Our plants hold large plastic mouldings in inspection booths by hand, and the lifting and turning set the pace.
We want a six-axis floor robot arm for this work, with a suction gripper and a box on the arm for valves and terminals.

1. Volume: 400 arms a year, each with box and gripper.
2. Payload 20 kg, rated with its centre at the tool flange. Reach 2 m from the upright axis to the flange.
3. The gripper holds mouldings of up to 5 kg by one face, at any attitude.
4. Rated speeds of axes 1 to 6: 200, 175, 185, 360, 400 and 600°/s.
5. The base turns half a circle each way. A half turn, stretched and with 20 kg, takes 2 s at most; each 10 s cycle has two.
6. It returns to a taught point within ±0.1 mm.
7. Arm, box and gripper weigh 300 kg at most, the limit of our lifting truck.
8. It stands on a closed steel plate with four M16 threads on a 360 mm square. Cables and air come from behind, above the plate.
9. Tool flange to ISO 9409-1-50-4-M6.
10. Our cabinet holds six servo drives, 3 x 230 V, and a 24 V supply. Air is 6 bar in a 6 mm tube.
11. Motors, gears and the arm's cable rooms are sealed to IP65. The valve box only needs to be covered.
12. The arm holds its pose when power fails. Axes 1 to 3 have mechanical end stops that arrest it at full speed with 20 kg; pieces may be renewed afterwards.
13. The cable harness can be changed with the arm on its frame.
14. Works cost without cabinet: 14,000 euros at most. Tooling: 120,000 euros at most.

The designer's answer:

**1. What 20 kg at two metres asks of each joint**

The shoulder axis lies 140 mm in front of the upright axis. The upper arm is 900 mm; elbow to wrist centre is 935 mm along and 135 mm up, or 945 mm. With 118 mm to the flange, reach is 140 + 900 + 945 + 118 = 2,103 mm.

Needs, from estimated link masses with the arm stretched, against rated / peak torque:
- Axis 1: 218 kg m² x 3.84 rad/s² = 840 N m; 640 / 1,900. Two half turns in 10 s average 840 x √(3.6/10) = 504 N m.
- Axis 2: about 1,260 N m of weight and 610 to accelerate; 1,600 / 4,000.
- Axis 3: about 380 N m of weight; 600 / 1,500.
- Axes 4 and 5: 20 x 9.81 x 0.118 = 23 N m of payload; 76 / 216 and 51 / 127.
- Axis 6: 33 / 73, which allows a 20 kg load 33/196 = 0.17 m off centre.

Ratios of 125, 145 and 121 keep motors 1 to 3 at 4,165, 4,230 and 3,730 rpm. Motors 4 to 6 run at 5,000 of their 6,000 rpm.

**2. A one-sided upper arm, iron up to the elbow**

A forked arm would need a second bearing in line at each joint and would close in the cables. One hollow arm beside the turret hangs on the reducers' own bearings and leaves a side open for the harness.

It is ductile iron with 7 mm walls. Aluminium of equal stiffness in the same outline needs three to four times the wall, over 20 mm. That saves no mass and narrows the harness's room. Each kilogram at the wrist costs 18 N m at the shoulder, so the castings from the elbow on are A356.

**3. Cables through a turning base**

A motor on axis 1 would force the harness round the outside. Motor 1 therefore stands beside the axis and drives a hollow cycloidal reducer (36.75:1) through 20 and 68 teeth. A tube of 42 mm bore passes five 13 mm trunks, which bundle to 35 mm, and the air hose.

The gears' teeth are hobbed and hardened, not ground, to save cost. Their 0.32 mm of lash is 0.32 / 68 / 36.75 rad at the turret, or 0.27 mm at full reach.

**4. A hard stop on a joint that turns a full circle**

A 32 mm dog at 165 mm radius takes 11° by itself, so a fixed lug would end the range at ±174° or less. Here the dog pushes a slider, which meets a lug just past ±180°.

The slider is an aluminium tube, 32 x 3 mm, between steel ends. The drive's 11.5 kN stress it to 42 MPa. In a run-in it should fold at 45 kN over 35 mm, taking 1,575 J against an estimated 1,330 J.

Axes 2 and 3 have room for fixed steel blocks with hard polyurethane pads. The shoulder pad takes about 715 J of 1,205 J; the motor brake must take the rest. An elbow pad 23 mm long would also need the brake, as it takes 180 J of 257 J. It is therefore 46 mm long and takes 355 J. The forearm falls further into it, which makes 183 J of links and load, 27 J of rotor and 380 x 0.262 = 100 J of weight, 310 J in all. That costs 15° of travel at each end: axis 3 turns from -180° to 60°.

**5. The forearm's roll bearing sets the pace**

A hollow size 32 strain-wave unit carries forearm, wrist and load on a crossed-roller bearing good for 580 N m. With ramps of 220, 200 and 220°/s² on axes 1 to 3 and the arm stretched level, it sees √((258 + 171 + 98)² + 203²) = 565 N m. A larger unit needs a nose wider than 164 mm and adds mass at the elbow, so I limit the ramps. The half turn then takes 2 x √(180/220) = 1.81 s.

**6. Keeping the wrist short**

A 116 mm motor in line with axis 6 would put the flange some 230 mm from the tilt axis. The payload alone would then take 45 of axis 5's 51 N m. Both wrist motors lie in the fork instead. One belt drives the tilt reducer; the other drives a cross shaft and a mitre pair for axis 6. Tilting thus also turns axis 6, which the controller corrects.

**7. Holding a moulding, and feeding the cups**

Six 50 mm cups at 0.6 bar pull 6 x 1,963 mm² x 0.06 = 707 N. At a friction of 0.4 they hold 283 N along the face, against 49 N of weight. Ejector, valves and terminals sit in a sheet box on the elbow. Air climbs inside axis 1 and then in a 34 mm conduit.

**8. A harness that comes out whole**

The loom has all its plugs on. Clamps, outlets and grommets are split or slit and close round it afterwards. A 72 x 64 mm hand hole in the turret lets a hand lead it through.

**9. Making 400 a year**

- Nine casting patterns: sand casting, with draft and 3 mm of stock on machined faces. Permanent moulds would strain the tooling budget.
- Reducer and motor pilots of axes 2 and 3: finished in one clamping, for alignment.
- Shafts, the base's cable tube and pulleys: turned; pulley grooves milled.
- Stops and dogs: milled from bar.
- Sheet covers, plates, brackets and box: laser-cut, bent where needed.
- Gaskets: die-cut nitrile, 1 mm, squeezed to 0.8.
- Bought: six servo motors with brakes and absolute encoders, six reducers, belts, mitre gears, bearings, seals, core plugs, connectors, ejector and cups. Axes 1 and 3 share a motor type, as do 5 and 6.

**10. Assembly and service**

1. Fit guard, slide holder and slider to the base.
2. Screw reducer 1 and the dog to the turret, set it on the base, and fit the cable tube from below.
3. Add motor 1, reducer 2 with its stop, and motor 2.
4. Press the plugs into the upper arm's core holes and hang it, then the elbow with drives 3 and 4.
5. Fit guide tube, neck and the finished wrist.
6. Lay in the harness from the connector window, and the supply conduit along the arm; close clamps, hatch and covers.
7. Glue the O-ring into the foot's groove. Add box, gripper and the conduit between them.

Belts are tensioned by sliding the motor plates. Grease plugs are reached from outside.

**11. Check against the brief**

The changes required below before release are not yet in the model: it still has the open ends of the upper arm, the present harness and conduit loops, a supply conduit open inside, the pads on axis 2 that depend on the brake, and cups too weak for the fastest swings.

1. Volume: met; ten sand castings an arm make 4,000 a year, a usual run for sand moulds.
2. Payload: to be tested. Stretched level, the roll bearing has only 15 N m spare, and a load centred further out needs gentler ramps. With the forearm up at 45° and axis 1 at 200°/s, the 20 kg pull outwards with 20 x 12.2 x 1.7 = 415 N at a lever of 0.59 m, or 245 N m more. The controller therefore works out the bearing's moment for each move, and lowers speed or ramps to keep it within 580 N m. Reach: met, 2,103 mm.
3. Gripper: met for weight, missed for the fastest swings. On the stretched arm a 5 kg moulding's centre can lie 0.26 m beyond the wrist centre, some 2.25 m out. At 200°/s its pull of 5 x 12.2 x 2.25 = 137 N and its weight together take 145 N. Cups 36 mm wide would hold 146 N, no margin against throwing it at people. Those of 50 mm hold 283 N, almost twice that, but want larger flat spots on the moulding; to be tested. If axes 2 and 3 swing the same way at full speed, the pull is 5 x (9.3 x 0.9 + 39.5 x 1.2) = 279 N, or 283 N with the weight, and axes 1 and 5 can add to it. Before release the cups must grow, or the controller must slow such swings while a moulding is held. With the gripper on, axis 5 is held to ±85° unless its finger is turned away from the forearm.
4. Speeds: met at the motors; with the forearm raised, the roll bearing limits axis 1, as in 2.
5. Half turn: 1.81 s by the ramps, which leaves 0.19 s for smoothing and settling; to be tested. Torque: met, 504 of 640 N m on average.
6. Return within ±0.1 mm: to be tested. Gear lash alone can exceed it if a point is approached from the other side, so programs must approach from one; if yours cannot, the gears must be ground and set closer.
7. Mass: about 270 of 300 kg by estimate, without the lids and larger pads still to come; to be weighed.
8. Foot: met, four 18 mm holes on 360 mm. The base is open below and relies on your closed plate, which must be smooth under the foot's O-ring.
9. Flange: met; four M6 on 50 mm, centring of 63 and 31.5 mm, and a 6 mm pin hole.
10. Supplies: met for six 3 x 230 V drives and a 6 mm air tube; power, signals and air enter at the rear. Brakes and tool draw 6 A at 24 V; please confirm that your supply gives it.
11. IP65: missed for the upper arm and the cable rooms of turret and base. The arm is open at both ends, so the harness relies on its own jacket there. Before release both must be closed. Lids on the ends will grip harness and conduit where these now bend and twist with the joints, so both loops must be laid out anew; a harness change will take longer. The supply conduit leads from the open valve box into the turret, which is open to the base through the cable tube, and needs a sealing plug round its air hose. The two core holes in the arm's side are shut with pressed-in plugs, and an O-ring seals the foot, whose opening would else take in water along your plate. Foot, core plugs, the other cable rooms, motors and gears: to be tested. The valve box has open corners and no gasket; it is only covered.
12. Stops: missed for axis 2, which depends on the brake. Before release its pads must take the whole run-in alone, as people could be hurt. That is 1,205 J at least, and more with longer pads, into which the arm falls further. A degree of pad takes 28.6 J and adds 10.2 J to the other 950 J, so length alone would need 52° at each end for the present 25°, and so long an arc would bow outwards. The larger size has to be worked out and may cost travel. Axis 3 does without its brake: its pads take 355 J for 310 J. Holding and all three stops: to be tested.
13. Harness change: possible as drawn; to be tried and timed with the lids and new loops of point 11.
14. Cost: not costed; works cost and tooling must both be worked out before release. Sand patterns, unground gear teeth and shared motors serve it.

design.py (build123d, millimetres) builds the pieces and their assembly, and ends with product, the parts list, where each made piece names the folder of its shop programs. Part 1 of 6:

FILE: design.py
"""Six-axis floor robot, 20 kg payload, 2 m reach, with its junction box, conduit and suction gripper."""

import math
from bisect import bisect
from functools import cache
from itertools import accumulate
from typing import NamedTuple

from build123d import *


# ---------------------------------------------------------------- axes
# Each link has its own frame: x forward, y to the motors' side, z up when the upper arm is upright and the forearm level.
SHOULDER_X, SHOULDER_Z = 140, 490
ARM_LENGTH = 900
FOREARM_RISE, FOREARM_LENGTH = 135, 935
FLANGE_X = 118
POSE = {"axis 1": 42, "axis 2": 12.5, "axis 3": 27.5, "axis 4": 32, "axis 5": 90, "axis 6": -32}
TRAVEL = {"axis 1": (-180, 180), "axis 2": (-95, 155), "axis 3": (-180, 60), "axis 4": (-180, 180), "axis 5": (-135, 135), "axis 6": (-360, 360)}
# Forearm, wrist and load hang on the crossed-roller bearing of reducer 4, which may bear 580 N m. The controller's ramps keep it so; these hold with 20 kg, in degrees a s2, and grow as the load falls.
# Stretched, with all three at once: 258 N m of weight, 171 from axis 2 and 98 from axis 3, and 203 across them from axis 1, together 564 N m. With the forearm raised, the load's pull outwards adds up to 245 N m, so the controller works out the moment for each move and lowers speed or ramps. A stop by button or gate runs down the same ramps.
RAMPS = {"axis 1": 220, "axis 2": 200, "axis 3": 220}

FRONT, REAR, NEAR, FAR, UP, DOWN = (1, 0, 0), (-1, 0, 0), (0, 1, 0), (0, -1, 0), (0, 0, 1), (0, 0, -1)
ORIGIN = (0, 0, 0)

# ---------------------------------------------------------------- shop sizes
DRAFT = 1.5
STOCK = 3  # on the machined faces of castings
LEAD_IN = 0.8
BREAK = 0.5  # chamfer of turned edges
SLIP = 0.03  # off a spigot that is pushed in by hand
TIGHT, SNUG = 0.02, 0.01  # on a ground or bored seat that is pressed; on that of a small bearing or an outer ring
PIN_SLIP = 0.05  # a piece that goes on over two round dowels is reamed so much over their size
FLOAT = 0.5  # end play of a bearing that only steadies its shaft
GASKET, SQUEEZED, RING_SQUEEZED = 1, 0.8, 0.78
PITCH = {3: 0.5, 4: 0.7, 5: 0.8, 6: 1, 8: 1.25, 10: 1.5, 12: 1.75, 16: 2}
CLEAR = {3: 3.4, 4: 4.5, 5: 5.5, 6: 6.6, 8: 9, 10: 11, 12: 13.5, 16: 18}
CAP_HEAD = {3: (5.5, 2.5), 4: (7, 3), 5: (8.5, 4), 6: (10, 5), 8: (13, 6), 10: (16, 8), 12: (18, 10), 16: (24, 14)}  # ISO 4762: head, key
KEYS = {12: (4, 1.8), 14: (5, 2.3), 19: (6, 2.8), 24: (8, 3.3)}  # DIN 6885: width, depth in the hub
DOWEL = {4: (3, 10), 5: (4, 12), 6: (5, 12), 8: (6, 16), 10: (8, 20), 12: (10, 24)}  # the diamond pin that clocks a ring of such screws
DIAMOND_PLAY, DIAMOND_LAND, DIAMOND_FLANK = 0.05, 0.2, 30  # off its head; its lands, in diameters; degrees
MARK = 4  # width of the zero marks
FOOTED = (Align.CENTER, Align.CENTER, Align.MIN)


# ---------------------------------------------------------------- places
def plane(at, way):
    """The plane through at that looks along way."""
    return Plane(at, x_dir=NEAR if way[0] and not way[1] else FRONT, z_dir=way)


def on(at, way, turn=0):
    return plane(at, way).location * Rot(0, 0, turn)


def step(at, way, far):
    return tuple(a + w * far for a, w in zip(at, way))


def back(way):
    return tuple(-w for w in way)


def polar(r, angle):
    return r * math.cos(math.radians(angle)), r * math.sin(math.radians(angle))


def spots(at, way, places):
    return [tuple(plane(at, way).from_local_coords(p)) for p in places]


def ring(at, way, circle, count):
    """A bolt circle that straddles the plane's x axis."""
    return spots(at, way, [polar(circle / 2, 360 * (k + 0.5) / count) for k in range(count)])


def grid(at, way, xs, ys):
    return spots(at, way, [(x, y) for x in xs for y in ys])


# ---------------------------------------------------------------- features
def rod(at, way, d, length, end=None, mode=Mode.ADD):
    """A cylinder from at along way, or a cone if it ends in another diameter."""
    with Locations(plane(at, way)):
        if end is None:
            Cylinder(d / 2, length, align=FOOTED, mode=mode)
        else:
            Cone(d / 2, end / 2, length, align=FOOTED, mode=mode)


def hull(circles, grow=0.0):
    """The outline stretched round circles (x, y, r), listed anticlockwise."""
    circles = [(x, y, r + grow) for x, y, r in circles]
    if len(circles) == 1:
        return Face(Wire.make_circle(circles[0][2], Plane(circles[0][:2])))
    pairs = list(zip(circles, circles[1:] + circles[:1]))
    normals = [math.degrees(math.atan2(b[1] - a[1], b[0] - a[0]) - math.acos((a[2] - b[2]) / math.dist(a[:2], b[:2]))) for a, b in pairs]
    rim = lambda c, angle: Vector(c[:2]) + Vector(polar(c[2], angle))
    edges = []
    for (a, b), first, last in zip(pairs, normals, normals[1:] + normals[:1]):
        edges.append(Edge.make_line(rim(a, first), rim(b, first)))
        edges.append(Edge.make_three_point_arc(rim(b, first), rim(b, first + (last - first) % 360 / 2), rim(b, last)))
    return Face(Wire(edges))


def oblong(x, y, length, width, r):
    """The corner circles of a rounded rectangle."""
    return [(x + i * (length / 2 - r), y + j * (width / 2 - r), r) for i, j in ((1, 1), (-1, 1), (-1, -1), (1, -1))]


def drafted(level, circles, root, tip, edge=0, grow=0.0):
    """A cast prism on the plane level. It has the outline's size at tip, widens toward root, and has its tip's edge rounded."""
    high, over = abs(tip - root), Rot(180 * (tip < root), 0, 0)
    face = hull([(x, -y, r) for x, y, r in circles[::-1]] if tip < root else circles, grow + high * math.tan(math.radians(DRAFT)))
    solid = Solid.extrude_taper(face, (0, 0, high), DRAFT)
    if edge:
        solid = solid.fillet(edge, solid.faces().sort_by(Axis.Z)[-1].edges())
    return level.offset(root).location * over * solid


def sided(circles, root, tip, edge=0, grow=0.0):
    """The same across the link: the outline is (x, z), root and tip are y."""
    return drafted(Plane.XZ, circles, -root, -tip, edge, grow)


def spun(at, way, points):
    """The solid of a half section (r, along)."""
    section = Face(Wire.make_polygon([(r, 0, z) for r, z in points]))
    return plane(at, way) * Solid.revolve(section, 360, Axis.Z)


def beyond(at, way, stock):
    """All that lies beyond a cast face, which stands stock proud at the parting y = 0 and leans both ways from it."""
    edge = stock - 200 * math.tan(math.radians(DRAFT))
    section = Face(Wire.make_polygon([(x, -250, z) for x, z in ((-200, edge), (0, stock), (200, edge), (200, 250), (-200, 250))]))
    return Plane(at, x_dir=NEAR, z_dir=way) * Solid.extrude(section, (0, 500, 0))


class Facing(NamedTuple):
    """A flat face that is milled right across."""
    name: str
    at: tuple
    way: tuple
    size: tuple
    high: float = STOCK + 3


class Seat(NamedTuple):
    """A milled bore or pocket with its floor at at. size, cored: a diameter, or (length, width, corner). A fit has a lead-in; a spigot stands in its middle."""
    name: str
    at: tuple
    way: tuple
    size: float | tuple
    high: float
    cored: float | tuple = 0
    fit: bool = False
    spigot: float = 0
    lead_in: bool = True


class Undercut(NamedTuple):
    """Round recesses behind an edge, from points up by high. The cutter comes in from entries."""
    name: str
    points: list
    way: tuple
    d: float
    high: float
    entries: list


class Seal(NamedTuple):
    """The room of an O-ring under the face at at. The ring lies on its inner wall, is squeezed by 22% and fills 72%."""
    name: str
    at: tuple
    way: tuple
    bore: float
    cord: float

    @property
    def deep(self):
        return round(RING_SQUEEZED * self.cord, 2)

    @property
    def walls(self):
        return self.bore / 2, self.bore / 2 + 1.4 * self.cord

    @property
    def place(self):
        return on(step(self.at, self.way, -self.deep / 2), self.way)


class SpigotSeal(NamedTuple):
    """The groove round a spigot of diameter d, in which an O-ring rides into its bore. The ring is squeezed by 25% and fills 78%."""
    d: float
    z: float
    cord: float = 2

    @property
    def bore(self):
        return round(self.d - 1.5 * self.cord)

    @property
    def walls(self):
        return self.z - 0.675 * self.cord, self.z + 0.675 * self.cord

    @property
    def place(self):
        return Pos(0, 0, self.z)


class BackChamfer(NamedTuple):
    """The lead-in at a bore's far mouth, which is cut through the bore."""
    name: str
    at: tuple
    way: tuple
    d: float


class Holes(NamedTuple):
    """Holes from points into the piece. kind: "drill", "ream" or "tap" (d is then the thread, deep its length). over: cast metal above the mouth. point: it ends in the drill's point."""
    name: str
    points: list
    way: tuple
    d: float
    deep: float
    kind: str = "drill"
    through: bool = False
    over: float = 0
    point: bool = False

    def screws(self, lift=0.0):
        return [on(step(p, self.way, lift), self.way) for p in self.points]


def tapped(name, points, way, m, deep=None, through=False, over=0):
    return Holes(name, points, way, m, deep or 2 * m, "tap", through, over)


def cleared(name, points, way, m, deep, over=0):
    return Holes(name, points, way, CLEAR[m], deep, "drill", True, over)


def dowel_hole(at, way, bolts, angle=0):
    """For the pin that clocks a joint, between two screws of its ring (circle, count, thread)"""
    d, length = DOWEL[bolts[2]]
    return Holes("dowel", spots(at, way, [polar(bolts[0] / 2, angle)]), way, d, length / 2 + 0.5, "ream")


def zero_mark(at, way, length=12, deep=6, crosswise=False):
    """A notch in the face at at. It lines up with its mate on the next link when the axis is at zero."""
    return Seat("zero mark", step(at, way, -deep), way, (length, MARK, 1.8) if crosswise else (MARK, length, 1.8), deep + 1)


def tap_drill(m):
    return round(m - PITCH[m], 1)


def drilled_depth(holes):
    return holes.deep + 2.5 * PITCH[holes.d]


def cutters(cut):
    """The metal that one machined feature takes away."""
    if isinstance(cut, Facing):
        return [plane(cut.at, cut.way) * Pos(-cut.size[0] / 2, -cut.size[1] / 2) * Solid.make_box(*cut.size, cut.high)]
    if isinstance(cut, Undercut):
        return [Solid.make_cylinder(cut.d / 2, cut.high, plane(p, cut.way)) for p in cut.points]
    if isinstance(cut, Seal):
        inner, outer = cut.walls
        return [spun(cut.at, cut.way, [(inner, -cut.deep), (outer, -cut.deep), (outer, BREAK), (inner, BREAK)])]
    if isinstance(cut, BackChamfer):
        return [spun(cut.at, cut.way, [(0, LEAD_IN), (cut.d / 2, LEAD_IN), (cut.d / 2 + LEAD_IN + STOCK, -STOCK), (0, -STOCK)])]
    if isinstance(cut, Seat) and isinstance(cut.size, tuple):
        return [plane(cut.at, cut.way) * Solid.extrude(hull(oblong(0, 0, *cut.size)), (0, 0, cut.high))]
    if isinstance(cut, Seat):
        r, inner = cut.size / 2, cut.spigot / 2
        mouth = [(r, cut.high - LEAD_IN), (r + LEAD_IN, cut.high)] if cut.fit and cut.lead_in else [(r, cut.high)]
        nose = [(inner - BREAK, cut.high), (inner, cut.high - BREAK)] if inner else [(0, cut.high)]
        return [spun(cut.at, cut.way, [(inner, 0), (r, 0), *mouth, *nose])]
    half = [(0, cut.over), (cut.d / 2, cut.over), (cut.d / 2, -cut.deep - 0.5 * cut.through)]
    if cut.kind == "tap" and not cut.through:
        half += [(tap_drill(cut.d) / 2, -cut.deep), (tap_drill(cut.d) / 2, -drilled_depth(cut))]
    return [spun(p, cut.way, half + [(0, half[-1][1] - 0.3 * cut.d * cut.point)]) for p in cut.points]


def machine(*work):
    """Takes the faces and seats off the piece in hand, and then its holes."""
    for name in dict.fromkeys(cut.name for cut in work if not isinstance(cut, Holes)):
        add([solid for cut in work if cut.name == name and not isinstance(cut, Holes) for solid in cutters(cut)], mode=Mode.SUBTRACT)
    if holes := [solid for cut in work if isinstance(cut, Holes) for solid in cutters(cut)]:
        add(holes, mode=Mode.SUBTRACT)


def threads(*patterns):
    return [{"male": False, "d": h.d, "pitch": PITCH[h.d], "from": p, "to": step(p, h.way, -h.deep)} for h in patterns for p in h.points]


class Turned(NamedTuple):
    """A round piece along z from start: the steps (diameter, length) of its outside and of its bore. nose: a taper (a side, length) at its end."""
    outside: list
    inside: list = ()
    start: float = 0
    edge: float = BREAK
    seal: SpigotSeal = None
    nose: tuple = ()

    @property
    def end(self):
        return self.start + sum(length for _, length in self.outside)

    def contour(self, bore=False):
        """(r, z) from start to end, with each edge broken."""
        steps, out = (self.inside, -1) if bore else (self.outside, 1)
        points, z = [], self.start
        for k, (d, length) in enumerate(steps):
            first, last = (not 0 <= n < len(steps) or (d - steps[n][0]) * out > 2.5 * self.edge for n in (k - 1, k + 1))
            points += [(d / 2 - out * self.edge, z), (d / 2, z + self.edge)] if first else [(d / 2, z)]
            z += length
            points += [(d / 2, z - self.edge), (d / 2 - out * self.edge, z)] if last else [(d / 2, z)]
        if self.nose and not bore:
            points[-2:] = [(d / 2, z - self.nose[1]), (d / 2 - self.nose[0], z)]
        return points


def turn(piece, mode=Mode.ADD):
    bore = piece.contour(True) if piece.inside else [(0, piece.start), (0, piece.end)]
    with BuildSketch(Plane.XZ) as half:
        Polygon(*piece.contour(), *bore[::-1], align=None)
    revolve(half.sketch, Axis.Z, mode=mode)
    if seal := piece.seal:
        add(spun(ORIGIN, UP, [(seal.bore / 2, seal.walls[0]), (seal.d / 2, seal.walls[0]), (seal.d / 2, seal.walls[1]), (seal.bore / 2, seal.walls[1])]), mode=Mode.SUBTRACT)


def keyway(bore, start, length):
    """A broached keyway on +x."""
    width, depth = KEYS[bore]
    with Locations((0, 0, start)):
        Box(bore / 2 + depth, width, length, align=(Align.MIN, Align.CENTER, Align.MIN), mode=Mode.SUBTRACT)


def shaft_key(d, start, length):
    """The key that a bought shaft comes with, on +x."""
    width, depth = KEYS[d]
    with Locations((d / 2 - 1, 0, start)):
        Box(depth + 0.7, width - 0.04, length, align=(Align.MIN, Align.CENTER, Align.MIN))


class Leaf(NamedTuple):
    """A flat of sheet: corners (x, y) or (x, y, radius), holes (x, y, d) or (x, y, length, width, corner), and the flanges bent from it."""
    corners: list
    holes: list = ()
    flanges: list = ()


class Flange(NamedTuple):
    """A leaf bent up from the edge a to b, which has the metal on its left. The leaf's x runs from b to a, its y away from the bend."""
    a: tuple
    b: tuple
    leaf: Leaf
    angle: float = 90

    @property
    def root(self):
        return Plane(self.b, x_dir=Vector(self.a) - Vector(self.b), z_dir=UP).location

    @property
    def width(self):
        return math.dist(self.a, self.b)


class Sheet(NamedTuple):
    thick: float
    bend: float
    leaf: Leaf
    edge: float = 0  # the break of its flanges' cut edges


def oblong_corners(x0, y0, x1, y1, r=0, top=None):
    return [(x0, y0, r), (x1, y0, r), (x1, y1, r if top is None else top), (x0, y1, r if top is None else top)]


def flat(leaf):
    with BuildSketch() as face:
        Polygon(*(c[:2] for c in leaf.corners), align=None)
        for x, y, r in (c for c in leaf.corners if len(c) > 2 and c[2]):
            fillet(face.vertices().sort_by_distance((x, y, 0))[0], r)
        for x, y, *size in leaf.holes:
            with Locations((x, y)):
                RectangleRounded(*size, mode=Mode.SUBTRACT) if len(size) > 1 else Circle(size[0] / 2, mode=Mode.SUBTRACT)
    return face.sketch.face()


def fold(sheet, leaf=None, place=Location()):
    """Adds a leaf, its bends and its flanges."""
    leaf = leaf or sheet.leaf
    plate = extrude(flat(leaf), sheet.thick, dir=UP, mode=Mode.PRIVATE).solid()
    if sheet.edge and leaf is not sheet.leaf:
        bends = [0] + [flange.a[1] for flange in leaf.flanges]
        plate = plate.chamfer(sheet.edge, None, [e for face in plate.faces().filter_by(Plane.XY) for e in face.outer_wire().edges() if all(abs(e.center().Y - y) > 0.01 for y in bends)])
    add(place * plate)
    for flange in leaf.flanges:
        centre = sheet.thick + sheet.bend if flange.angle > 0 else -sheet.bend
        end = Face(Wire.make_polygon([(0, 0, 0), (flange.width, 0, 0), (flange.width, 0, sheet.thick), (0, 0, sheet.thick)]))
        add(place * flange.root * Solid.revolve(end, abs(flange.angle), Axis((0, 0, centre), FRONT if flange.angle > 0 else REAR)))
        fold(sheet, flange.leaf, place * flange.root * Pos(0, 0, centre) * Rot(flange.angle, 0, 0) * Pos(0, 0, -centre))


def flank(module, teeth, backlash):
    """One side of an involute tooth: (radius, half angle in degrees) from root to tip."""
    pitch, pressure = module * teeth / 2, math.radians(20)
    base, involute = pitch * math.cos(pressure), lambda a: math.tan(a) - a
    half = lambda r: math.degrees((math.pi * module / 2 - backlash) / (2 * pitch) + involute(pressure) - involute(math.acos(min(base / r, 1))))
    root, tip = pitch - 1.25 * module, pitch + module
    return [(r, half(r)) for r in (root + (tip - root) * k / 6 for k in range(7))]


def toothed(module, teeth, backlash):
    """The outline of a spur gear, with a tooth on +x; each flank is drawn as an arc through its involute."""
    side, edges = flank(module, teeth, backlash), []
    for k in range(teeth):
        mid, (root, foot), tip = 360 * k / teeth, side[0], side[-1][0]
        rise, fall = [Vector(polar(r, mid - a)) for r, a in side], [Vector(polar(r, mid + a)) for r, a in side[::-1]]
        edges += [Edge.make_three_point_arc(*rise[::3]), Edge.make_three_point_arc(rise[-1], polar(tip, mid), fall[0]), Edge.make_three_point_arc(*fall[::3]),
                  Edge.make_three_point_arc(fall[-1], polar(root, mid + 180 / teeth), polar(root, mid + 360 / teeth - foot))]
    return Face(Wire(edges))


# ---------------------------------------------------------------- lofted bodies
def section(x, y0, y1, z0, z1, n, mid, slope, side):
    """The outline across X at x: y0 to y1 wide at height mid, z0 to z1 high. n: 2 an ellipse, 3 full, 6 nearly square; (above, below) if they differ. Both halves lean in from mid by slope, the draft."""
    y, half, edges = (y0 + y1) / 2, (y1 - y0) / 2, []
    for high, power in zip((z1 - mid, z0 - mid), n if isinstance(n, tuple) else (n, n)):
        if abs(high) < 1e-6:
            edges.append(Edge.make_line((x, y1, mid), (x, y0, mid)))
            continue
        lean = min(slope * abs(high), 0.6 * half)
        turns = [k * math.pi / 400 for k in range(401)]
        rise = [abs(math.sin(t)) ** (2 / power) if 0 < k < 400 else 0 for k, t in enumerate(turns)]
        fine = [Vector(x, y + (half - lean * r) * math.copysign(abs(math.cos(t)) ** (2 / power), math.cos(t)), mid + high * r) for t, r in zip(turns, rise)]
        run = [0, *accumulate((b - a).length for a, b in zip(fine, fine[1:]))]
        spots = [(bisect(run, s := run[-1] * k / 12) - 1, s) for k in range(1, 12)]
        points = [fine[0], *(fine[i] + (fine[i + 1] - fine[i]) * ((s - run[i]) / (run[i + 1] - run[i])) for i, s in spots), fine[-1]]
        ways = [Vector(0, -lean, way * high).normalized() * (run[-1] / 12) for way in (1, -1)]
        edges.append(Edge.make_spline(points, ways, parameters=list(range(13)), scale=False))
    return Wire([edges[side < 0], Edge.make_line((x, y0, mid), (x, y1, mid))] if side else edges)


def rounded(s, depth, how):
    """Rows that close the end s over depth: a "dome", a barrel about "y" or "z" (which narrows at its tip, for draft), or "flat" with an edge of that radius."""
    x, y0, y1, z0, z1, n, mid = s
    y, out = (y0 + y1) / 2, []
    for f in (0.12, 0.2, 0.3, 0.4, 0.5, 0.6, 0.7, 0.8, 0.87, 0.93, 0.97, 0.99, 1):
        fy, fz = {"dome": (f, f), "y": (1, f), "z": (f, 1 - (1 - f) ** 4 * 1.3), "flat": (1, 1)}[how]
        edge = abs(depth) * (1 - f) * (how == "flat")
        out.append((x + depth * (1 - math.sqrt(1 - f * f)), y + (y0 - y) * fy + edge, y + (y1 - y) * fy - edge, mid + (z0 - mid) * fz + edge, mid + (z1 - mid) * fz - edge, n, mid))
    return out


def even(rows):
    """Rows at even steps, on curves that pass through the given ones and never overshoot them: a loft through uneven sections bulges."""
    flat = [(*r[:5], *(r[5] if isinstance(r[5], tuple) else (r[5], r[5])), r[6]) for r in rows]
    steps = [math.hypot(b[0] - a[0], max(abs(v - u) for u, v in zip(a[1:5], b[1:5]))) for a, b in zip(flat, flat[1:])]
    rates = [[(v - u) / h for u, v in zip(a, b)] for a, b, h in zip(flat, flat[1:], steps)]
    slopes = [rates[0], *([2 * p * q / (p + q) if p * q > 0 else 0 for p, q in zip(a, b)] for a, b in zip(rates, rates[1:])), rates[-1]]
    out, count = [], min(max(round(sum(steps) / 15), 20), 40)
    for i in range(count):
        s, k = i * sum(steps) / (count - 1), 0
        while k < len(steps) - 1 and s > steps[k]:
            s, k = s - steps[k], k + 1
        t, h = s / steps[k], steps[k]
        r = [(1 + 2 * t) * (1 - t) ** 2 * a + t * (1 - t) ** 2 * h * p + t * t * (3 - 2 * t) * b + t * t * (t - 1) * h * q for a, b, p, q in zip(flat[k], flat[k + 1], slopes[k], slopes[k + 1])]
        out.append((*r[:5], (r[5], r[6]), r[7]))
    return out


def laid(rows, wall, start, end, past):
    rows = [(*r[:5], r[5] if len(r) > 5 else 2.5, r[6] if len(r) > 6 else (r[3] + r[4]) / 2) for r in rows]
    if wall:
        slope = lambda k, i: (rows[min(k + 1, len(rows) - 1)][i] - rows[max(k - 1, 0)][i]) / (rows[min(k + 1, len(rows) - 1)][0] - rows[max(k - 1, 0)][0])
        rows = [(r[0], *(r[i] + wall * math.hypot(1, slope(k, i)) * (1 if i % 2 else -1) for i in range(1, 5)), *r[5:]) for k, r in enumerate(rows)]
    for way, how in ((1, start), (-1, end)):
        first, rest = (rows[0], rows[1:]) if way > 0 else (rows[-1], rows[-2::-1])
        first = (first[0] + way * (wall if how else -past * bool(wall)), *first[1:])
        rows = ((rounded(first, way * max(how[0] - wall, 1), how[1]) if how else [first]) + rest)[::way]
    return even(rows)


def body(rows, wall=0.0, start=None, end=None, side=0, past=1.0, draft=1.5, at=Plane.XY):
    """A smooth solid along X through rows (x, y0, y1, z0, z1, n, mid); n and mid may be left off; mid = z0 (a flat bottom) is for solid bodies with square or dome ends only.
    start, end: (depth, "dome", "y", "z" or "flat") closes that end inside the first or last x, round or with an edge radius, and the next row lies further in than depth; None cuts it square and leaves it open.
    With wall: the room inside, which runs past an open end. side: 1 or -1 gives only what lies above or below mid; a room then reaches 1 past it, so that a half shell is the one less the other. at: where X, Y and Z lie."""
    rows = [(*r[:6], r[6] - side * bool(wall)) for r in laid(rows, wall, start, end, past)]
    near = [(rows[max(k - 1, 0)], rows[min(k + 1, len(rows) - 1)]) for k in range(len(rows))]
    steep = [min(math.hypot(1, max(abs(b[1] - a[1]), abs(b[2] - a[2])) / (b[0] - a[0])), 4) for a, b in near]
    return Solid.make_loft([at * section(*r, math.tan(math.radians(draft)) * s, side) for r, s in zip(rows, steep)])


# ---------------------------------------------------------------- servo motors: flange on z = 0, shaft along +z, plugs on +y
class Servo(NamedTuple):
    title: str
    frame: float
    length: float
    cap: float  # length of the encoder's cap
    flange: float
    pilot: float
    circle: float
    screw: int
    shaft: int
    shoulder: float
    reach: float
    end_screw: int
    grams: float

    @property
    def stack(self):
        """Where the winding begins and ends, and where the brake ends."""
        room = self.length - self.cap - self.flange
        return -self.flange - 4, -self.flange - round(0.66 * room), self.cap - self.length + 8

    def plug(self, encoder):
        """The mouth of the power plug or of the encoder's; the leads leave toward the flange."""
        size = 0.12 * self.frame + 6
        return (0, self.frame / 2 + size / 2 + 1, (self.cap / 2 if encoder else self.cap + 2 * size) - self.length), size

    @property
    def end_thread(self):
        return tapped("shaft end", [(0, 0, self.reach)], UP, self.end_screw, 2.5 * self.end_screw)


WITH = ", 24 V holding brake, 23-bit absolute encoder, thermistor"
SERVO_130 = Servo("AC servo motor 130 frame 3 kW 14.3 Nm 4500 rpm" + WITH, 132, 215, 32, 14, 110, 145, 8, 24, 10, 55, 8, 12500)
SERVO_100 = Servo("AC servo motor 100 frame 2 kW 6.4 Nm 5000 rpm" + WITH, 100, 174, 32, 10, 95, 115, 8, 19, 10, 55, 6, 6300)
SERVO_600 = Servo("AC servo motor 60 frame 600 W 1.9 Nm 6000 rpm" + WITH, 60, 140, 22, 7, 50, 70, 5, 14, 12, 27.5, 5, 2000)
SERVO_400 = Servo("AC servo motor 60 frame 400 W 1.3 Nm 6000 rpm" + WITH, 60, 116, 22, 7, 50, 70, 5, 14, 12, 27.5, 5, 1500)
PILOT_HIGH, PILOT_CORD, RUN = 3, 2.5, 0.1
RIBBED_FRAME, CAP_RIBS = 100, 21  # the large motors have cooling ribs round the encoder's cap, except under the plug
SHIELD_LENGTH, SEAM, FLUTE_DEEP = 10, 1.5, 2.5  # their stator is fluted, and a seam parts it from the front shield and from the brake's housing
SEALED_PILOT = PILOT_HIGH + RING_SQUEEZED * PILOT_CORD


def pilot_seal(m, at, way):
    """The ring in the corner of a pilot bore, under the spigot of a motor that stands on a grease room"""
    return Seal("motor O-ring", step(at, way, -PILOT_HIGH), way, m.pilot - 2 * PILOT_CORD, PILOT_CORD)


@cache
def make_servo_frame(m):
    top, end, bottom = m.stack
    pitch, key = m.circle / math.sqrt(2), CAP_HEAD[m.screw][0] + 3
    with BuildPart() as frame:
        with BuildSketch():
            RectangleRounded(m.frame, m.frame, 0.07 * m.frame)
            with PolarLocations(m.circle / 2, 4, 45):
                Circle(CLEAR[m.screw] / 2, mode=Mode.SUBTRACT)
        extrude(amount=-m.flange)
        with BuildSketch(Plane.XY.offset(-m.flange)):
            Rectangle(m.frame, m.frame)
            with GridLocations(pitch + m.frame, pitch + m.frame, 2, 2):  # corner notches for the screws' key
                RectangleRounded(m.frame + key, m.frame + key, key / 2, mode=Mode.SUBTRACT)
        extrude(amount=m.cap + m.flange - m.length)
        if m.frame >= RIBBED_FRAME:
            with BuildSketch(Plane.XY.offset(top - SHIELD_LENGTH)):
                with PolarLocations(m.frame / 2, 4):
                    with GridLocations(0, 0.36 * m.frame, 1, 2):
                        Rectangle(2 * FLUTE_DEEP, 0.1 * m.frame)
            extrude(amount=end - top + SHIELD_LENGTH, mode=Mode.SUBTRACT)
            with BuildSketch(Plane.XY.offset(top - SHIELD_LENGTH), Plane.XY.offset(end - SEAM)):
                Rectangle(m.frame + 2, m.frame + 2)
                Rectangle(m.frame - 2 * SEAM, m.frame - 2 * SEAM, mode=Mode.SUBTRACT)
            extrude(amount=SEAM, mode=Mode.SUBTRACT)
        rod(ORIGIN, UP, m.pilot - SLIP, PILOT_HIGH)
        rod((0, 0, top), DOWN, 0.82 * m.frame, top - bottom, mode=Mode.SUBTRACT)
        rod((0, 0, PILOT_HIGH), DOWN, m.shaft + 4 + RUN, m.length, mode=Mode.SUBTRACT)  # the two bearings and the shaft seal
    return frame.part


@cache
def make_servo_stator(m):
    top, end, _ = m.stack
    with BuildPart() as stator:
        turn(Turned([(0.74 * m.frame, 8), (0.82 * m.frame, top - end - 18), (0.74 * m.frame, 8)], [(0.48 * m.frame, top - end - 2)], end))
    return stator.part


@cache
def make_servo_rotor(m):
    top, end, bottom = m.stack
    journal, tail = m.shaft + 4, m.cap - m.length - 8
    with BuildPart() as rotor:
        turn(Turned([(journal, end - 7 - tail), (0.6 * m.frame, 4), (journal, 11), (0.48 * m.frame - 1.4, top - end - 9), (journal, m.shoulder - top + 1),
                     (m.shaft - SLIP, m.reach - m.shoulder)], start=tail))
        shaft_key(m.shaft, m.shoulder + 2, m.reach - m.shoulder - 4)
        machine(m.end_thread)
    return rotor.part


@cache
def make_servo_brake(m):
    _, end, bottom = m.stack
    with BuildPart() as brake:
        turn(Turned([(0.76 * m.frame, end - 7.3 - bottom)], [(m.shaft + 10, end - 7.3 - bottom)], bottom))
    return brake.part


@cache
def make_servo_encoder(m):
    cap = min(0.52 * m.frame + 10, 70)
    with BuildPart() as encoder:
        rod((0, 0, m.cap - m.length), DOWN, cap + 2, m.cap, cap)
        fillet(encoder.edges().sort_by(Axis.Z)[0], 3)
        if m.frame >= RIBBED_FRAME:
            with Locations((0, 0, 4 - m.length)):
                with PolarLocations(cap / 2 + 1, CAP_RIBS, 90 + 30, 300, endpoint=True):
                    Box(6, 2.5, m.cap - 4, align=FOOTED)
        rod((0, 0, m.cap - m.length), DOWN, cap - 6, m.cap - 3, mode=Mode.SUBTRACT)
        rod((0, 0, m.cap - m.length - 10), DOWN, cap - 2, 1.6)  # the encoder's board
        rod((0, 0, m.cap - m.length - 11.6), DOWN, cap / 2, 3)
    return encoder.part


@cache
def make_servo_plugs(m):
    """Keyed angle plugs on their sockets, for power with brake and for the encoder."""
    (_, y, z_signal), size = m.plug(True)
    z_power = m.plug(False)[0][2]
    cap = min(0.52 * m.frame + 10, 70)
    with BuildPart() as plugs:
        with Locations((0, m.frame / 2 + 1.5, (z_signal + z_power) / 2)):
            Box(size + 4, 3, z_power - z_signal + size)
        rod((0, cap / 2 + 1, z_signal), NEAR, 1.4 * size, y + size / 2 - cap / 2 - 1, size)
        rod((0, m.frame / 2 + 1, z_power), NEAR, size + 2, size + 1)
    return plugs.part


# ---------------------------------------------------------------- cycloidal reducers: the case's flange on z = 0, the carrier toward +z
class Cycloid(NamedTuple):
    title: str
    ratio: float
    d: float
    flange: float
    pilot: float
    pilot_length: float
    case_end: float
    carrier: float
    length: float
    case_ring: tuple  # circle, count, thread
    carrier_ring: tuple
    bore: float
    bearing: float  # width of each main bearing
    grams: float
    stop_screw: int = None  # the case screw that holds the end stop

    def case_dowels(self, at, way, deep):
        """The two pins that stand in the end stop clock the case too."""
        circle, count, m = self.case_ring
        return Holes("dowels", spots(at, way, [polar(circle / 2, 360 * (self.stop_screw + 0.5) / count + a) for a in STOP_PINS]), way, m, deep, "ream")

    def carrier_dowel(self, at, way):
        return dowel_hole(at, way, self.carrier_ring, 180)

    @property
    def disc(self):
        """Where the first disc begins, and the thickness of each."""
        first = self.bearing - self.pilot_length + 3
        return first, (self.case_end - self.bearing - first - 3) / 2

    @property
    def carrier_threads(self):
        circle, count, m = self.carrier_ring
        return tapped("carrier", ring((0, 0, self.length), UP, circle, count), UP, m, 1.7 * m)

    @property
    def o_ring(self):
        """Bore, cord and height of the ring in the pilot's groove."""
        return self.pilot - 5, 3, -4


REDUCER_1 = Cycloid("hollow cycloidal reducer size 120C, 36.75:1, 1176 Nm", 36.75, 264, 22, 226, 8, 66, 196, 74, (244, 12, 10), (150, 12, 12), 72, 16, 20000)
REDUCER_2 = Cycloid("cycloidal reducer size 160N, 145:1, 1600 Nm", 145, 238, 24, 200, 30, 58, 179, 66, (220, 16, 10), (136, 12, 12), 42, 18, 22000, 4)
REDUCER_3 = Cycloid("cycloidal reducer size 60N, 121:1, 600 Nm", 121, 183, 18, 148, 22, 42, 132, 50, (167, 12, 8), (96, 12, 10), 34, 13, 8900, 2)
CARRIER_SPIGOT = 5
STOP_PINS = (-8.5, 8.5)  # degrees from the screw of a stop or dog
PIN_SLOT = (0.5, 0.1)  # the case is ordered with radial slots for the stop's pins, so much longer and wider than these: the pilot alone centres it, and the flanks back the pins
INPUT_GRIP = 16  # from the motor shaft's end to the head of its screw
SLEEVE_FACE, SLEEVE_FLANGE, SLEEVE_SPIGOT, SLEEVE_RING = 18, 100, 64, (86, 6)
SLEEVE_THREADS = tapped("centre gear", ring((0, 0, -SLEEVE_FACE), DOWN, *SLEEVE_RING), DOWN, 5, 9, through=True)


def make_cycloid_case(r):
    circle, count, m = r.case_ring
    seat, between = r.bearing + 2, r.case_end + r.pilot_length - 2 * r.bearing - 2
    with BuildPart() as case:
        turn(Turned([(r.pilot - SLIP, r.pilot_length), (r.d, r.flange), (r.pilot - 2, r.case_end - r.flange)],
                    [(r.carrier + 6, seat), (r.carrier - 2, between), (r.carrier + 6, r.bearing)], -r.pilot_length))
        bore, cord, z = r.o_ring
        add(spun(ORIGIN, UP, [(bore / 2, z - 2), (r.pilot, z - 2), (r.pilot, z + 2), (bore / 2, z + 2)]), mode=Mode.SUBTRACT)
        machine(cleared("case", ring((0, 0, r.flange), UP, circle, count), UP, m, r.flange))
        if r.stop_screw is None:
            machine(dowel_hole(ORIGIN, DOWN, r.case_ring))  # blind, as the pin hangs over it
        else:
            pins = r.case_dowels((0, 0, r.flange), UP, r.flange)
            with BuildSketch():
                with Locations(*(Pos(x, y) * Rot(0, 0, math.degrees(math.atan2(y, x))) for x, y, _ in pins.points)):
                    SlotOverall(*(pins.d + over for over in PIN_SLOT))
            extrude(amount=r.flange, mode=Mode.SUBTRACT)
    return case.part


@cache
def make_cycloid_bearing(r):
    """One of the angular-contact pair that carries the joint."""
    with BuildPart() as bearing:
        turn(Turned([(r.carrier + 6, r.bearing)], [(r.carrier - 18 + RUN, r.bearing)]))
    return bearing.part


def carrier_posts(r, grow=0):
    with PolarLocations((r.carrier - 18 + r.bore) / 4, 3):
        Circle((r.carrier - 18 - r.bore) / 6 + grow, mode=Mode.SUBTRACT if grow else Mode.ADD)


def make_cycloid_carrier(r):
    first, thick = r.disc
    journal, front = r.carrier - 18, first + 2 * thick + 2
    with BuildPart() as carrier:
        turn(Turned([(journal + 6, 1.9), (journal, r.bearing + 0.1)], [(r.bore, r.bearing + 2)], -r.pilot_length))
        with BuildSketch(Plane.XY.offset(first - 1)):
            carrier_posts(r)
        extrude(amount=front - first + 1)
        turn(Turned([(journal, r.case_end + 0.1 - front), (r.carrier - SLIP, r.length - r.case_end - 0.1)], [(r.bore, r.length - front)], front))
        machine(r.carrier_threads, r.carrier_dowel((0, 0, r.length), UP))
    return carrier.part


@cache
def make_cycloid_disc(r):
    """Lobes, pins and eccentrics are left out"""
    with BuildPart() as disc:
        with BuildSketch():
            Circle(r.carrier / 2 - 1.5)
            Circle(r.bore / 2, mode=Mode.SUBTRACT)
            carrier_posts(r, 0.02)
        extrude(amount=r.disc[1])
    return disc.part


def make_input_gear(r, m, motor_z):
    """The reducer's input gear, bored and keyed for the motor whose flange lies at motor_z."""
    start, end, socket = motor_z + m.shoulder, r.length - 12, m.reach - m.shoulder + 1
    with BuildPart() as gear:
        turn(Turned([(m.shaft + 14, socket + 12), (r.bore - 10, -r.pilot_length - start - socket - 12), (r.bore - RUN, end + r.pilot_length)],
                    [(m.shaft, socket), (CLEAR[m.end_screw], INPUT_GRIP - 1), (CAP_HEAD[m.end_screw][0] + 2, end - start - socket - INPUT_GRIP + 1)], start))
        keyway(m.shaft, start, socket)
    return gear.part


def make_input_sleeve():
    """The hollow input gear of reducer 1, with the flange for the centre gear."""
    with BuildPart() as sleeve:
        turn(Turned([(SLEEVE_SPIGOT - SLIP, 3), (SLEEVE_FLANGE, SLEEVE_THREADS.deep), (REDUCER_1.bore - RUN, 60)], [(54, 63 + SLEEVE_THREADS.deep)], -SLEEVE_FACE - 3))
        machine(SLEEVE_THREADS)
    return sleeve.part


# ---------------------------------------------------------------- strain-wave reducers: the flange from z = 0 up, the output toward +z
HUB_LENGTH = 16  # of pulleys and mitre gears
# A solid input shaft runs in two ball bearings, one on each side of its cam, and its collars lie against both.
# On axis 6 they are 57 apart and the mesh hangs 21 over: its 150 N at peak torque put 205 N on a 6902 and 55 N on a 6800, and nothing on the cam.
BEARING_6800, BEARING_6803, BEARING_6902 = (10, 19, 5), (17, 26, 5), (15, 28, 7)
BOSS_GAP, BOSS_LIP = 0.5, 1.5


class StrainWave(NamedTuple):
    title: str
    d: float
    flange: float
    rear: float
    rear_length: float
    front: float
    case_end: float
    output: float
    length: float
    case_ring: tuple
    output_ring: tuple
    shaft: int
    shoulder: float
    bore: float
    grams: float
    seal: SpigotSeal  # on the pilot that goes into the link
    hub: float = HUB_LENGTH  # of the pulley or gear on its shaft
    boss: float = 0  # round the outer bearing of the input shaft
    input_bearing: tuple = None  # that bearing; its mate lies in the output's hub
    ratio: float = 50

    @property
    def cup(self):
        """Diameter and mouth of the flexspline, and the back of its hub."""
        return self.output - 6, 3 - self.rear_length, self.length - 3 * self.output_ring[2]

    @property
    def output_threads(self):
        circle, count, m = self.output_ring
        return tapped("output", ring((0, 0, self.length), UP, circle, count), UP, m)

    @property
    def input_bearing_z(self):
        return BOSS_GAP + BOSS_LIP - self.shoulder

    @property
    def end_thread(self):
        return tapped("shaft end", [(0, 0, -self.shoulder - self.hub + 0.5)], DOWN, 5 if self.shaft > 12 else 4, 12)


REDUCER_4 = StrainWave("hollow strain wave reducer size 32, 50:1, with crossed-roller bearing", 142, 10, 118, 26, 120, 26, 104, 34, (131, 12, 5), (88, 12, 6), 66, 34, 38, 3100, SpigotSeal(118, -6))
REDUCER_5 = StrainWave("strain wave reducer size 25, 50:1, long cup, with crossed-roller bearing and input shaft", 107, 10, 72, 3, 86, 39, 67, 43, (96, 10, 5), (46, 8, 5), 14, 11, 0, 1500, SpigotSeal(86, 17), 7, 36, BEARING_6803)
REDUCER_6 = StrainWave("strain wave reducer size 20, 50:1, with crossed-roller bearing and input shaft in two ball bearings", 86, 10, 66, 20, 68, 26, 54, 31, (77, 8, 4), (43, 8, 4), 12, 41, 0, 1100, SpigotSeal(66, -6),
                       HUB_LENGTH, 34, BEARING_6902)
WAVE_THREADS = tapped("hollow shaft", ring((0, 0, -REDUCER_4.shoulder), DOWN, 56, 6), DOWN, 4)
GUIDE_THREADS = tapped("guide tube", ring((0, 0, REDUCER_4.length), UP, 48, 4), UP, 4)


def make_wave_case(r):
    circle, count, m = r.case_ring
    cup, mouth, _ = r.cup
    seat = r.case_end - r.flange - 1
    with BuildPart() as case:
        turn(Turned([(r.rear - SLIP, r.rear_length), (r.d, r.flange), (r.front - SLIP, r.case_end - r.flange)],
                    [(r.shaft + RUN if r.bore else r.shaft + 8, 2), (cup + 0.6, r.rear_length + r.flange - 1), (r.output + 9, seat)], -r.rear_length, seal=r.seal))
        if r.boss:
            (_, outside, width), length = r.input_bearing, r.shoulder - r.rear_length - BOSS_GAP
            turn(Turned([(r.boss, length + 1)], [(outside - 3, BOSS_LIP), (outside, width), (outside - 3, length + 1 - BOSS_LIP - width)], BOSS_GAP - r.shoulder, 0.3))
        machine(cleared("case", ring((0, 0, r.flange), UP, circle, count), UP, m, r.flange), dowel_hole((0, 0, r.flange), UP, r.case_ring)._replace(deep=r.flange))
    return case.part


def make_wave_bearing(r):
    """The crossed-roller bearing with its lip seal."""
    with BuildPart() as bearing:
        turn(Turned([(r.output + 9, r.case_end - r.flange - 1)], [(r.output - 4 + RUN, 2), (r.output + RUN, r.case_end - r.flange - 5), (r.output - 4 + RUN, 2)], r.flange + 1))
    return bearing.part


@cache
def make_input_bearing(bore, outside, width):
    """Rings, balls and seals as one"""
    return make_ring(bore + SLIP, outside, width)


def make_wave_output(r):
    cup, mouth, hub = r.cup
    inside = [(r.bore, r.length - mouth)] if r.bore else []
    with BuildPart() as output:
        turn(Turned([(cup, r.flange + 3.1 - mouth), (r.output, r.case_end - r.flange - 5.2), (r.output - 4, 2.2), (r.output - SLIP, r.length - r.case_end - 0.1)], inside, mouth, 0.3))
        rod((0, 0, mouth), UP, cup - 2, hub - mouth, mode=Mode.SUBTRACT)
        if r.boss:
            rod((0, 0, hub), UP, BEARING_6800[1], BEARING_6800[2], mode=Mode.SUBTRACT)
            rod((0, 0, hub), UP, BEARING_6800[1] - 3, BEARING_6800[2] + 1, mode=Mode.SUBTRACT)
        machine(r.output_threads, dowel_hole((0, 0, r.length), UP, r.output_ring), *([GUIDE_THREADS] if r.bore else []))
    return output.part


def make_wave_generator(r):
    cup, mouth, hub = r.cup
    cam = [(cup - 2 - RUN, 10)]
    with BuildPart() as generator:
        if r.bore:
            turn(Turned([(r.shaft, r.shoulder + mouth)] + cam + [(r.bore + 12, hub - mouth - 12)], [(r.bore, r.shoulder + hub - 2)], -r.shoulder))
            machine(WAVE_THREADS)
        else:
            start = -r.shoulder - r.hub + 0.5
            (journal, _, width), (tail, _, tail_width) = r.input_bearing, BEARING_6800
            collar = r.input_bearing_z + width + SLIP
            turn(Turned([(r.shaft - SLIP, r.hub - 0.5), (journal, r.shoulder + collar), (journal + 3, mouth - collar)] + cam + [(tail + 3, hub - mouth - 10 - SLIP), (tail, tail_width)], start=start, edge=0.3))
            shaft_key(r.shaft, start + 0.5, r.hub - 2)
            machine(r.end_thread)
    return generator.part


# ---------------------------------------------------------------- small bought parts
@cache
def make_cap_screw(m, length):
    head, key = CAP_HEAD[m]
    with BuildPart() as screw:
        turn(Turned([(m, length), (head, m)], start=-length, edge=min(0.1 * m, 0.6)))
        with BuildSketch(Plane.XY.offset(m)):
            RegularPolygon(key / 2, 6, major_radius=False)
        extrude(amount=-0.55 * m, mode=Mode.SUBTRACT)
    return screw.part


@cache
def make_button_screw(m, length):
    """ISO 7380"""
    with BuildPart() as screw:
        add(spun(ORIGIN, UP, [(0, -length), (0.4 * m, -length), (m / 2, 0.12 * m - length), (m / 2, 0), (0.95 * m, 0), (0.95 * m, 0.08 * m), (0.8 * m, 0.3 * m), (0.4 * m, 0.55 * m), (0, 0.55 * m)]))
        with BuildSketch(Plane.XY.offset(0.55 * m)):
            RegularPolygon(0.3 * m, 6, major_radius=False)
        extrude(amount=-0.35 * m, mode=Mode.SUBTRACT)
    return screw.part


@cache
def make_set_screw(m, length):
    with BuildPart() as screw:
        turn(Turned([(m, length)], start=-length))
        with BuildSketch():
            RegularPolygon(m / 4, 6, major_radius=False)
        extrude(amount=-0.4 * length, mode=Mode.SUBTRACT)
    return screw.part


@cache
def make_nut(m, flats, high):
    with BuildPart() as nut:
        with BuildSketch():
            RegularPolygon(flats / 2, 6, major_radius=False)
            Circle(m / 2, mode=Mode.SUBTRACT)
        extrude(amount=high)
    return nut.part


@cache
def make_ring(bore, outside, width):
    """A washer, a lug or one ring of a bearing."""
    with BuildPart() as part:
        turn(Turned([(outside, width)], [(bore, width)], edge=0.3))
    return part.part


def make_inner_ring(bore, outside, width):
    return make_ring(bore, bore + 0.32 * (outside - bore), width)


@cache
def make_outer_ring(bore, outside, width):
    """With its balls and seals, which lie a little below the ring's faces."""
    with BuildPart() as part:
        race, land = bore + 0.32 * (outside - bore) + RUN, bore + 0.7 * (outside - bore)
        turn(Turned([(outside, width)], [(land, 0.7), (race, width - 1.4), (land, 0.7)], edge=0.3))
    return part.part


def make_lip_seal(bore, outside, width):
    """Its open side on z = 0. The jacket is 0.2 over its seat, and the lip 0.5 under its shaft."""
    r, jacket = bore / 2, outside / 2 + 0.1
    lip = min(r + 3, jacket - 2.2)
    with BuildPart() as seal:
        add(spun(ORIGIN, UP, [(jacket - 1.6, 0), (jacket, 0), (jacket, width - 0.6), (jacket - 0.6, width), (r + 1, width), (r + 1, width - 2), (r - 0.25, 2), (r + 1, 0.8), (lip, 0.8),
                              (lip, width - 1.6), (jacket - 1.6, width - 1.6)]))
    return seal.part


def make_o_ring(bore, cord):
    with BuildPart() as part:
        Torus((bore + cord) / 2, cord / 2)
    return part.part


@cache
def make_dowel(d, length):
    with BuildPart() as dowel:
        turn(Turned([(d, length)], edge=0.1 * d))
    return dowel.part


@cache
def make_diamond_pin(d, length):
    """A round shank, and a head that bears only on its two lands, on y. It clocks a joint that a pilot centres, and with the pilot's play lets the holes stray 0.14 along x"""
    land = DIAMOND_LAND * d / 2
    waist = land + d / 2 * math.tan(math.radians(DIAMOND_FLANK))
    with BuildPart() as pin:
        turn(Turned([(d + TIGHT, length / 2), (d - DIAMOND_PLAY, length / 2)], edge=0.1 * d))
        with BuildSketch(Plane.XY.offset(length / 2)):
            Circle(d)
            Polygon((waist, 0), (land, d / 2), (-land, d / 2), (-waist, 0), (-land, -d / 2), (land, -d / 2), align=None, mode=Mode.SUBTRACT)
        extrude(amount=length / 2, mode=Mode.SUBTRACT)
    return pin.part


PLUG_THREAD, PLUG_LENGTH = 10, 8


@cache
def make_grease_plug():
    with BuildPart() as plug:
        turn(Turned([(PLUG_THREAD, PLUG_LENGTH), (14, 3)], start=-PLUG_LENGTH))
        with BuildSketch(Plane.XY.offset(3)):
            RegularPolygon(2.5, 6, major_radius=False)
        extrude(amount=-5, mode=Mode.SUBTRACT)
    return plug.part


def male(d, length, pitch=None):
    return [{"male": True, "d": d, "pitch": pitch or PITCH[d], "from": ORIGIN, "to": (0, 0, -length)}]


# ================================================================ base
FOOT, FOOT_THICK, ANCHOR_SQUARE = 430, 30, 360
CONE_FOOT, COLLAR, CONE_TOP, COLLAR_TOP = 416, 314, 160, 228
WELL = 274
BASE_WALL = 11
TURRET_Z = 232  # underside of the turret
CARRIER_1_Z = TURRET_Z - REDUCER_1.length
DECK_TOP, DECK_UNDER = CARRIER_1_Z + CARRIER_SPIGOT, CARRIER_1_Z - 20
BAY_END, BAY_WIDTH, BAY_TOP, BAY_ROUND = -280, 170, 158, 28  # the connector bay
BAY_FACE, PANEL_FACE = (BAY_END, 0, 84), (-234, -BAY_WIDTH / 2, 92)
GUARD_AT, GUARD_THICK = (-184, 0, 166), 3  # the guard covers the stop of axis 1
TUBE_PILOT = 50
HOLDER_PINS, CLAMP_HOLES = (-50, 50), (-26, 26)

SLIDE_AT, SLIDER_D, SLIDE_PLAY = (-167, 0, 209), 42, 0.4  # the slider of the stop lies in the path of the turret's dog, along a flat of the collar

ANCHORS = cleared("anchor bolts", grid((0, 0, FOOT_THICK - 2), UP, *[(-ANCHOR_SQUARE / 2, ANCHOR_SQUARE / 2)] * 2), UP, 16, FOOT_THICK - 2)
EYE_THREADS = tapped("eye bolts", grid((0, 0, FOOT_THICK - 2), UP, (-135, 135), (-192, 192)), UP, 12, FOOT_THICK - 2, through=True)
CARRIER_1_HOLES = cleared("reducer 1 carrier", ring((0, 0, DECK_UNDER), DOWN, *REDUCER_1.carrier_ring[:2]), DOWN, 12, CARRIER_1_Z - DECK_UNDER)
TUBE_1_THREADS = tapped("cable tube", ring((0, 0, DECK_UNDER), DOWN, 66, 4), DOWN, 5)
GUARD_THREADS = tapped("guard", grid(GUARD_AT, UP, (-6,), (-24, 24)), UP, 8, 14)
GUARD_DOWELS = Holes("stop dowels", grid(GUARD_AT, UP, (4,), HOLDER_PINS), UP, 12, 14, "ream")
CARRIER_1_DOWEL = REDUCER_1.carrier_dowel((0, 0, CARRIER_1_Z), UP)
PLATE_THREADS = tapped("connector plate", grid(BAY_FACE, REAR, (-72, 72), (-56, 0, 52)), REAR, 5)
PANEL_THREADS = tapped("battery panel", grid(PANEL_FACE, FAR, (-34, 34), (-36, 36)), FAR, 4)
BASE_EARTH = tapped("earth", [(-52, 0, DECK_UNDER)], DOWN, 4, 9)
SUMP = Seat("sump", (44, 0, CARRIER_1_Z - 12), UP, (28, 12, 5), 12)  # the old grease of axis 1 leaves through it
DRAIN = tapped("axis 1 drain", [(COLLAR / 2 + 2, 0, CARRIER_1_Z - 7.5)], FRONT, PLUG_THREAD, 12)
DRAIN_FACE = Seat("drain face", step(step(DRAIN.points[0], FRONT, 11), DOWN, 7.5), UP, (22, 36, 10), 16)  # an upright flat in the cone, on which the drill starts square
DRAIN_WAY = DRAIN._replace(name="drain way", kind="drill", d=tap_drill(PLUG_THREAD), deep=104, through=True)
DECK_SEAL = Seal("deck O-ring", (0, 0, CARRIER_1_Z), UP, 122, 2.5)
FOOT_SEAL = Seal("foot O-ring", ORIGIN, DOWN, 384, 4)  # on the cell's plate, round the opening of the foot
NOTCH_Z, NOTCH_HIGH, NOTCH_D, NOTCH_CIRCLE, NOTCHES = 188, 30, 40, 332, 16
BASE_WORK = [
    Facing("underside", (-34, 0, 0), DOWN, (514, 450)), FOOT_SEAL,
    Seat("deck underside", (0, 0, DECK_UNDER), DOWN, 176, STOCK, 44),
    Seat("cable tube pilot", (0, 0, CARRIER_1_Z + 1), DOWN, TUBE_PILOT, CARRIER_1_Z + 1 - DECK_UNDER, 44, fit=True),
    CARRIER_1_HOLES, TUBE_1_THREADS, BASE_EARTH,
    Holes("dowels", [(k * 70, k * 200, 0) for k in (-1, 1)], DOWN, 12, 14, "ream"),
    Facing("collar top", (0, 0, COLLAR_TOP), UP, (330, 330)), zero_mark((0, -COLLAR / 2, COLLAR_TOP), UP),
    Seat("deck", (0, 0, DECK_TOP), UP, 232, STOCK, 44),
    Seat("reducer 1 carrier seat", (0, 0, CARRIER_1_Z), UP, REDUCER_1.carrier, CARRIER_SPIGOT, 44, fit=True), DECK_SEAL, SUMP, CARRIER_1_DOWEL,
    Seat("collar flat", (SLIDE_AT[0], 0, GUARD_AT[2]), UP, (SLIDER_D + 2 * SLIDE_PLAY, 150, 10), COLLAR_TOP - GUARD_AT[2]),
    Seat("guard pad", step(GUARD_AT, REAR, 4), UP, (56, 140, 10), STOCK + 1), GUARD_THREADS, GUARD_DOWELS,
    *(Seat("spot face", p, UP, 34, 3) for p in ANCHORS.points + EYE_THREADS.points), ANCHORS, EYE_THREADS,
    Undercut("collar notches", ring((0, 0, NOTCH_Z), UP, NOTCH_CIRCLE, NOTCHES), UP, NOTCH_D, NOTCH_HIGH, ring((0, 0, NOTCH_Z), UP, NOTCH_CIRCLE + 32, NOTCHES)),
    Facing("connector face", BAY_FACE, REAR, (190, 176), 8),
    Seat("connector window", step(BAY_FACE, FRONT, 22), REAR, (128, 100, 10), 22), PLATE_THREADS,
    Seat("battery panel face", PANEL_FACE, FAR, (88, 96, 8), 7),
    Seat("battery window", step(PANEL_FACE, NEAR, 14), FAR, (56, 66, 8), 14), PANEL_THREADS,
    DRAIN_FACE, DRAIN, DRAIN_WAY,
]


@cache
def base_outer():
    with BuildPart() as outer:
        add(drafted(Plane.XY, oblong(0, 0, FOOT, FOOT, 14), -STOCK, FOOT_THICK, 3))
        add(spun(ORIGIN, UP, [(0, 0), (CONE_FOOT / 2 + 2, 0), (CONE_FOOT / 2, FOOT_THICK + 2), (COLLAR / 2 + 1, CONE_TOP), (COLLAR / 2 - 0.5, COLLAR_TOP + STOCK),
                              (WELL / 2 + 1, COLLAR_TOP + STOCK), (WELL / 2 - 1, DECK_TOP + 8), (WELL / 2 - 7, DECK_TOP + 1), (114, DECK_TOP + 1), (112, DECK_TOP + STOCK), (0, DECK_TOP + STOCK)]))
        shoulder, foot = BAY_WIDTH / 2 + STOCK - BAY_ROUND, BAY_WIDTH / 2 + 2 * STOCK
        add(Plane.YZ.offset(BAY_END - 8) * Solid.extrude(hull([(shoulder, BAY_TOP - BAY_ROUND, BAY_ROUND), (-shoulder, BAY_TOP - BAY_ROUND, BAY_ROUND), (-foot, -10, 1), (foot, -10, 1)]), (0, 0, 170))
            & drafted(Plane.XY, oblong((BAY_END - 1.5 - 125) / 2, 0, -BAY_END + 1.5 - 125, 2 * BAY_WIDTH, 8), -STOCK, BAY_TOP + 1))
        add(drafted(Plane.XY, oblong(GUARD_AT[0], 0, 40, 124, 8), BAY_TOP - 2, GUARD_AT[2] + STOCK))
    return outer.part


@cache
def base_core():
    """Runs on into its prints, below the foot and above the deck."""
    foot, top, under = CONE_FOOT / 2 - BASE_WALL - 12, COLLAR / 2 - 6, DECK_UNDER + 6
    with BuildPart() as core:
        add(spun(ORIGIN, UP, [(0, -40), (foot - 3, -40), (foot, -STOCK), (foot, 56), (top + 4, under - 10), (top - 6, under), (96, under), (86, DECK_UNDER - STOCK),
                              (22, DECK_UNDER - STOCK), (22, DECK_TOP + STOCK), (21, DECK_TOP + 30), (0, DECK_TOP + 30)]))
        add(drafted(Plane.XY, oblong((BAY_END + 18 - 130) / 2, 0, -BAY_END - 18 - 130, BAY_WIDTH - 2 * BASE_WALL - 2, 9), 12, BAY_TOP - BASE_WALL, 8))
        add(drafted(Plane.XY, oblong(120, 0, 80, 24, 6), under + 1, DECK_UNDER + 0.5), mode=Mode.SUBTRACT)  # a rib under the drain way
    return core.part


def make_base():
    with BuildPart() as base:
        add(base_outer())
        add(base_core(), mode=Mode.SUBTRACT)
        machine(*BASE_WORK)
    return base.part


# ================================================================ turret
SKIRT, SKIRT_TOP, CROWN = 330, 268, 288
SHOULDER_R = 133
CHEEK = [(SHOULDER_X, SHOULDER_Z, SHOULDER_R), (20, 455, 73), (-40, 385, 60), (-88, 262, 12), (80, 262, 12)]
CHEEK_NEAR, CHEEK_FAR, CHEEK_WALL = 30, -72, 9
SCOOP = [(172, 384, 6), (84, 384, 6), (76, 320, 8), (128, 320, 8), (168, 352, 8)]
MODULE, PINION_TEETH, WHEEL_TEETH, BACKLASH = 2, 20, 68, 0.16
MOTOR_1_ANGLE, MOTOR_1_SEAT, ADAPTER_THICK, ADAPTER_SPIGOT = 98, 300, 10, 48
MOTOR_1_XY = polar(MODULE * (PINION_TEETH + WHEEL_TEETH) / 2, MOTOR_1_ANGLE)
MOTOR_1_AT = (*MOTOR_1_XY, MOTOR_1_SEAT + ADAPTER_THICK)
MOTOR_2_AT, REDUCER_2_AT = (SHOULDER_X, 36, SHOULDER_Z), (SHOULDER_X, -75, SHOULDER_Z)
GEAR_ROOF, BEARING_6811, SEAL_1, SEAL_1_TOP, TURRET_FLOOR = 277, (55, 72, 9), (48, 62, 7), 295, 302
OUTLET_WAY = (polar(1, 147.5)[0], 0, polar(1, 147.5)[1])
OUTLET_AT = (-68, 0, 458)
HATCH_AT, HATCH_SIZE, HAND_HOLE, HATCH_THICK = (4, -75, 350), (96, 88), (72, 64, 10), 4  # a hand leads the harness through the cable room here
SUPPLY_AT, OUTLET_BORE, OUTLET_HOLES = step(HATCH_AT, FAR, SQUEEZED + HATCH_THICK), 40, (-31, 31)  # where the air line leaves in its conduit
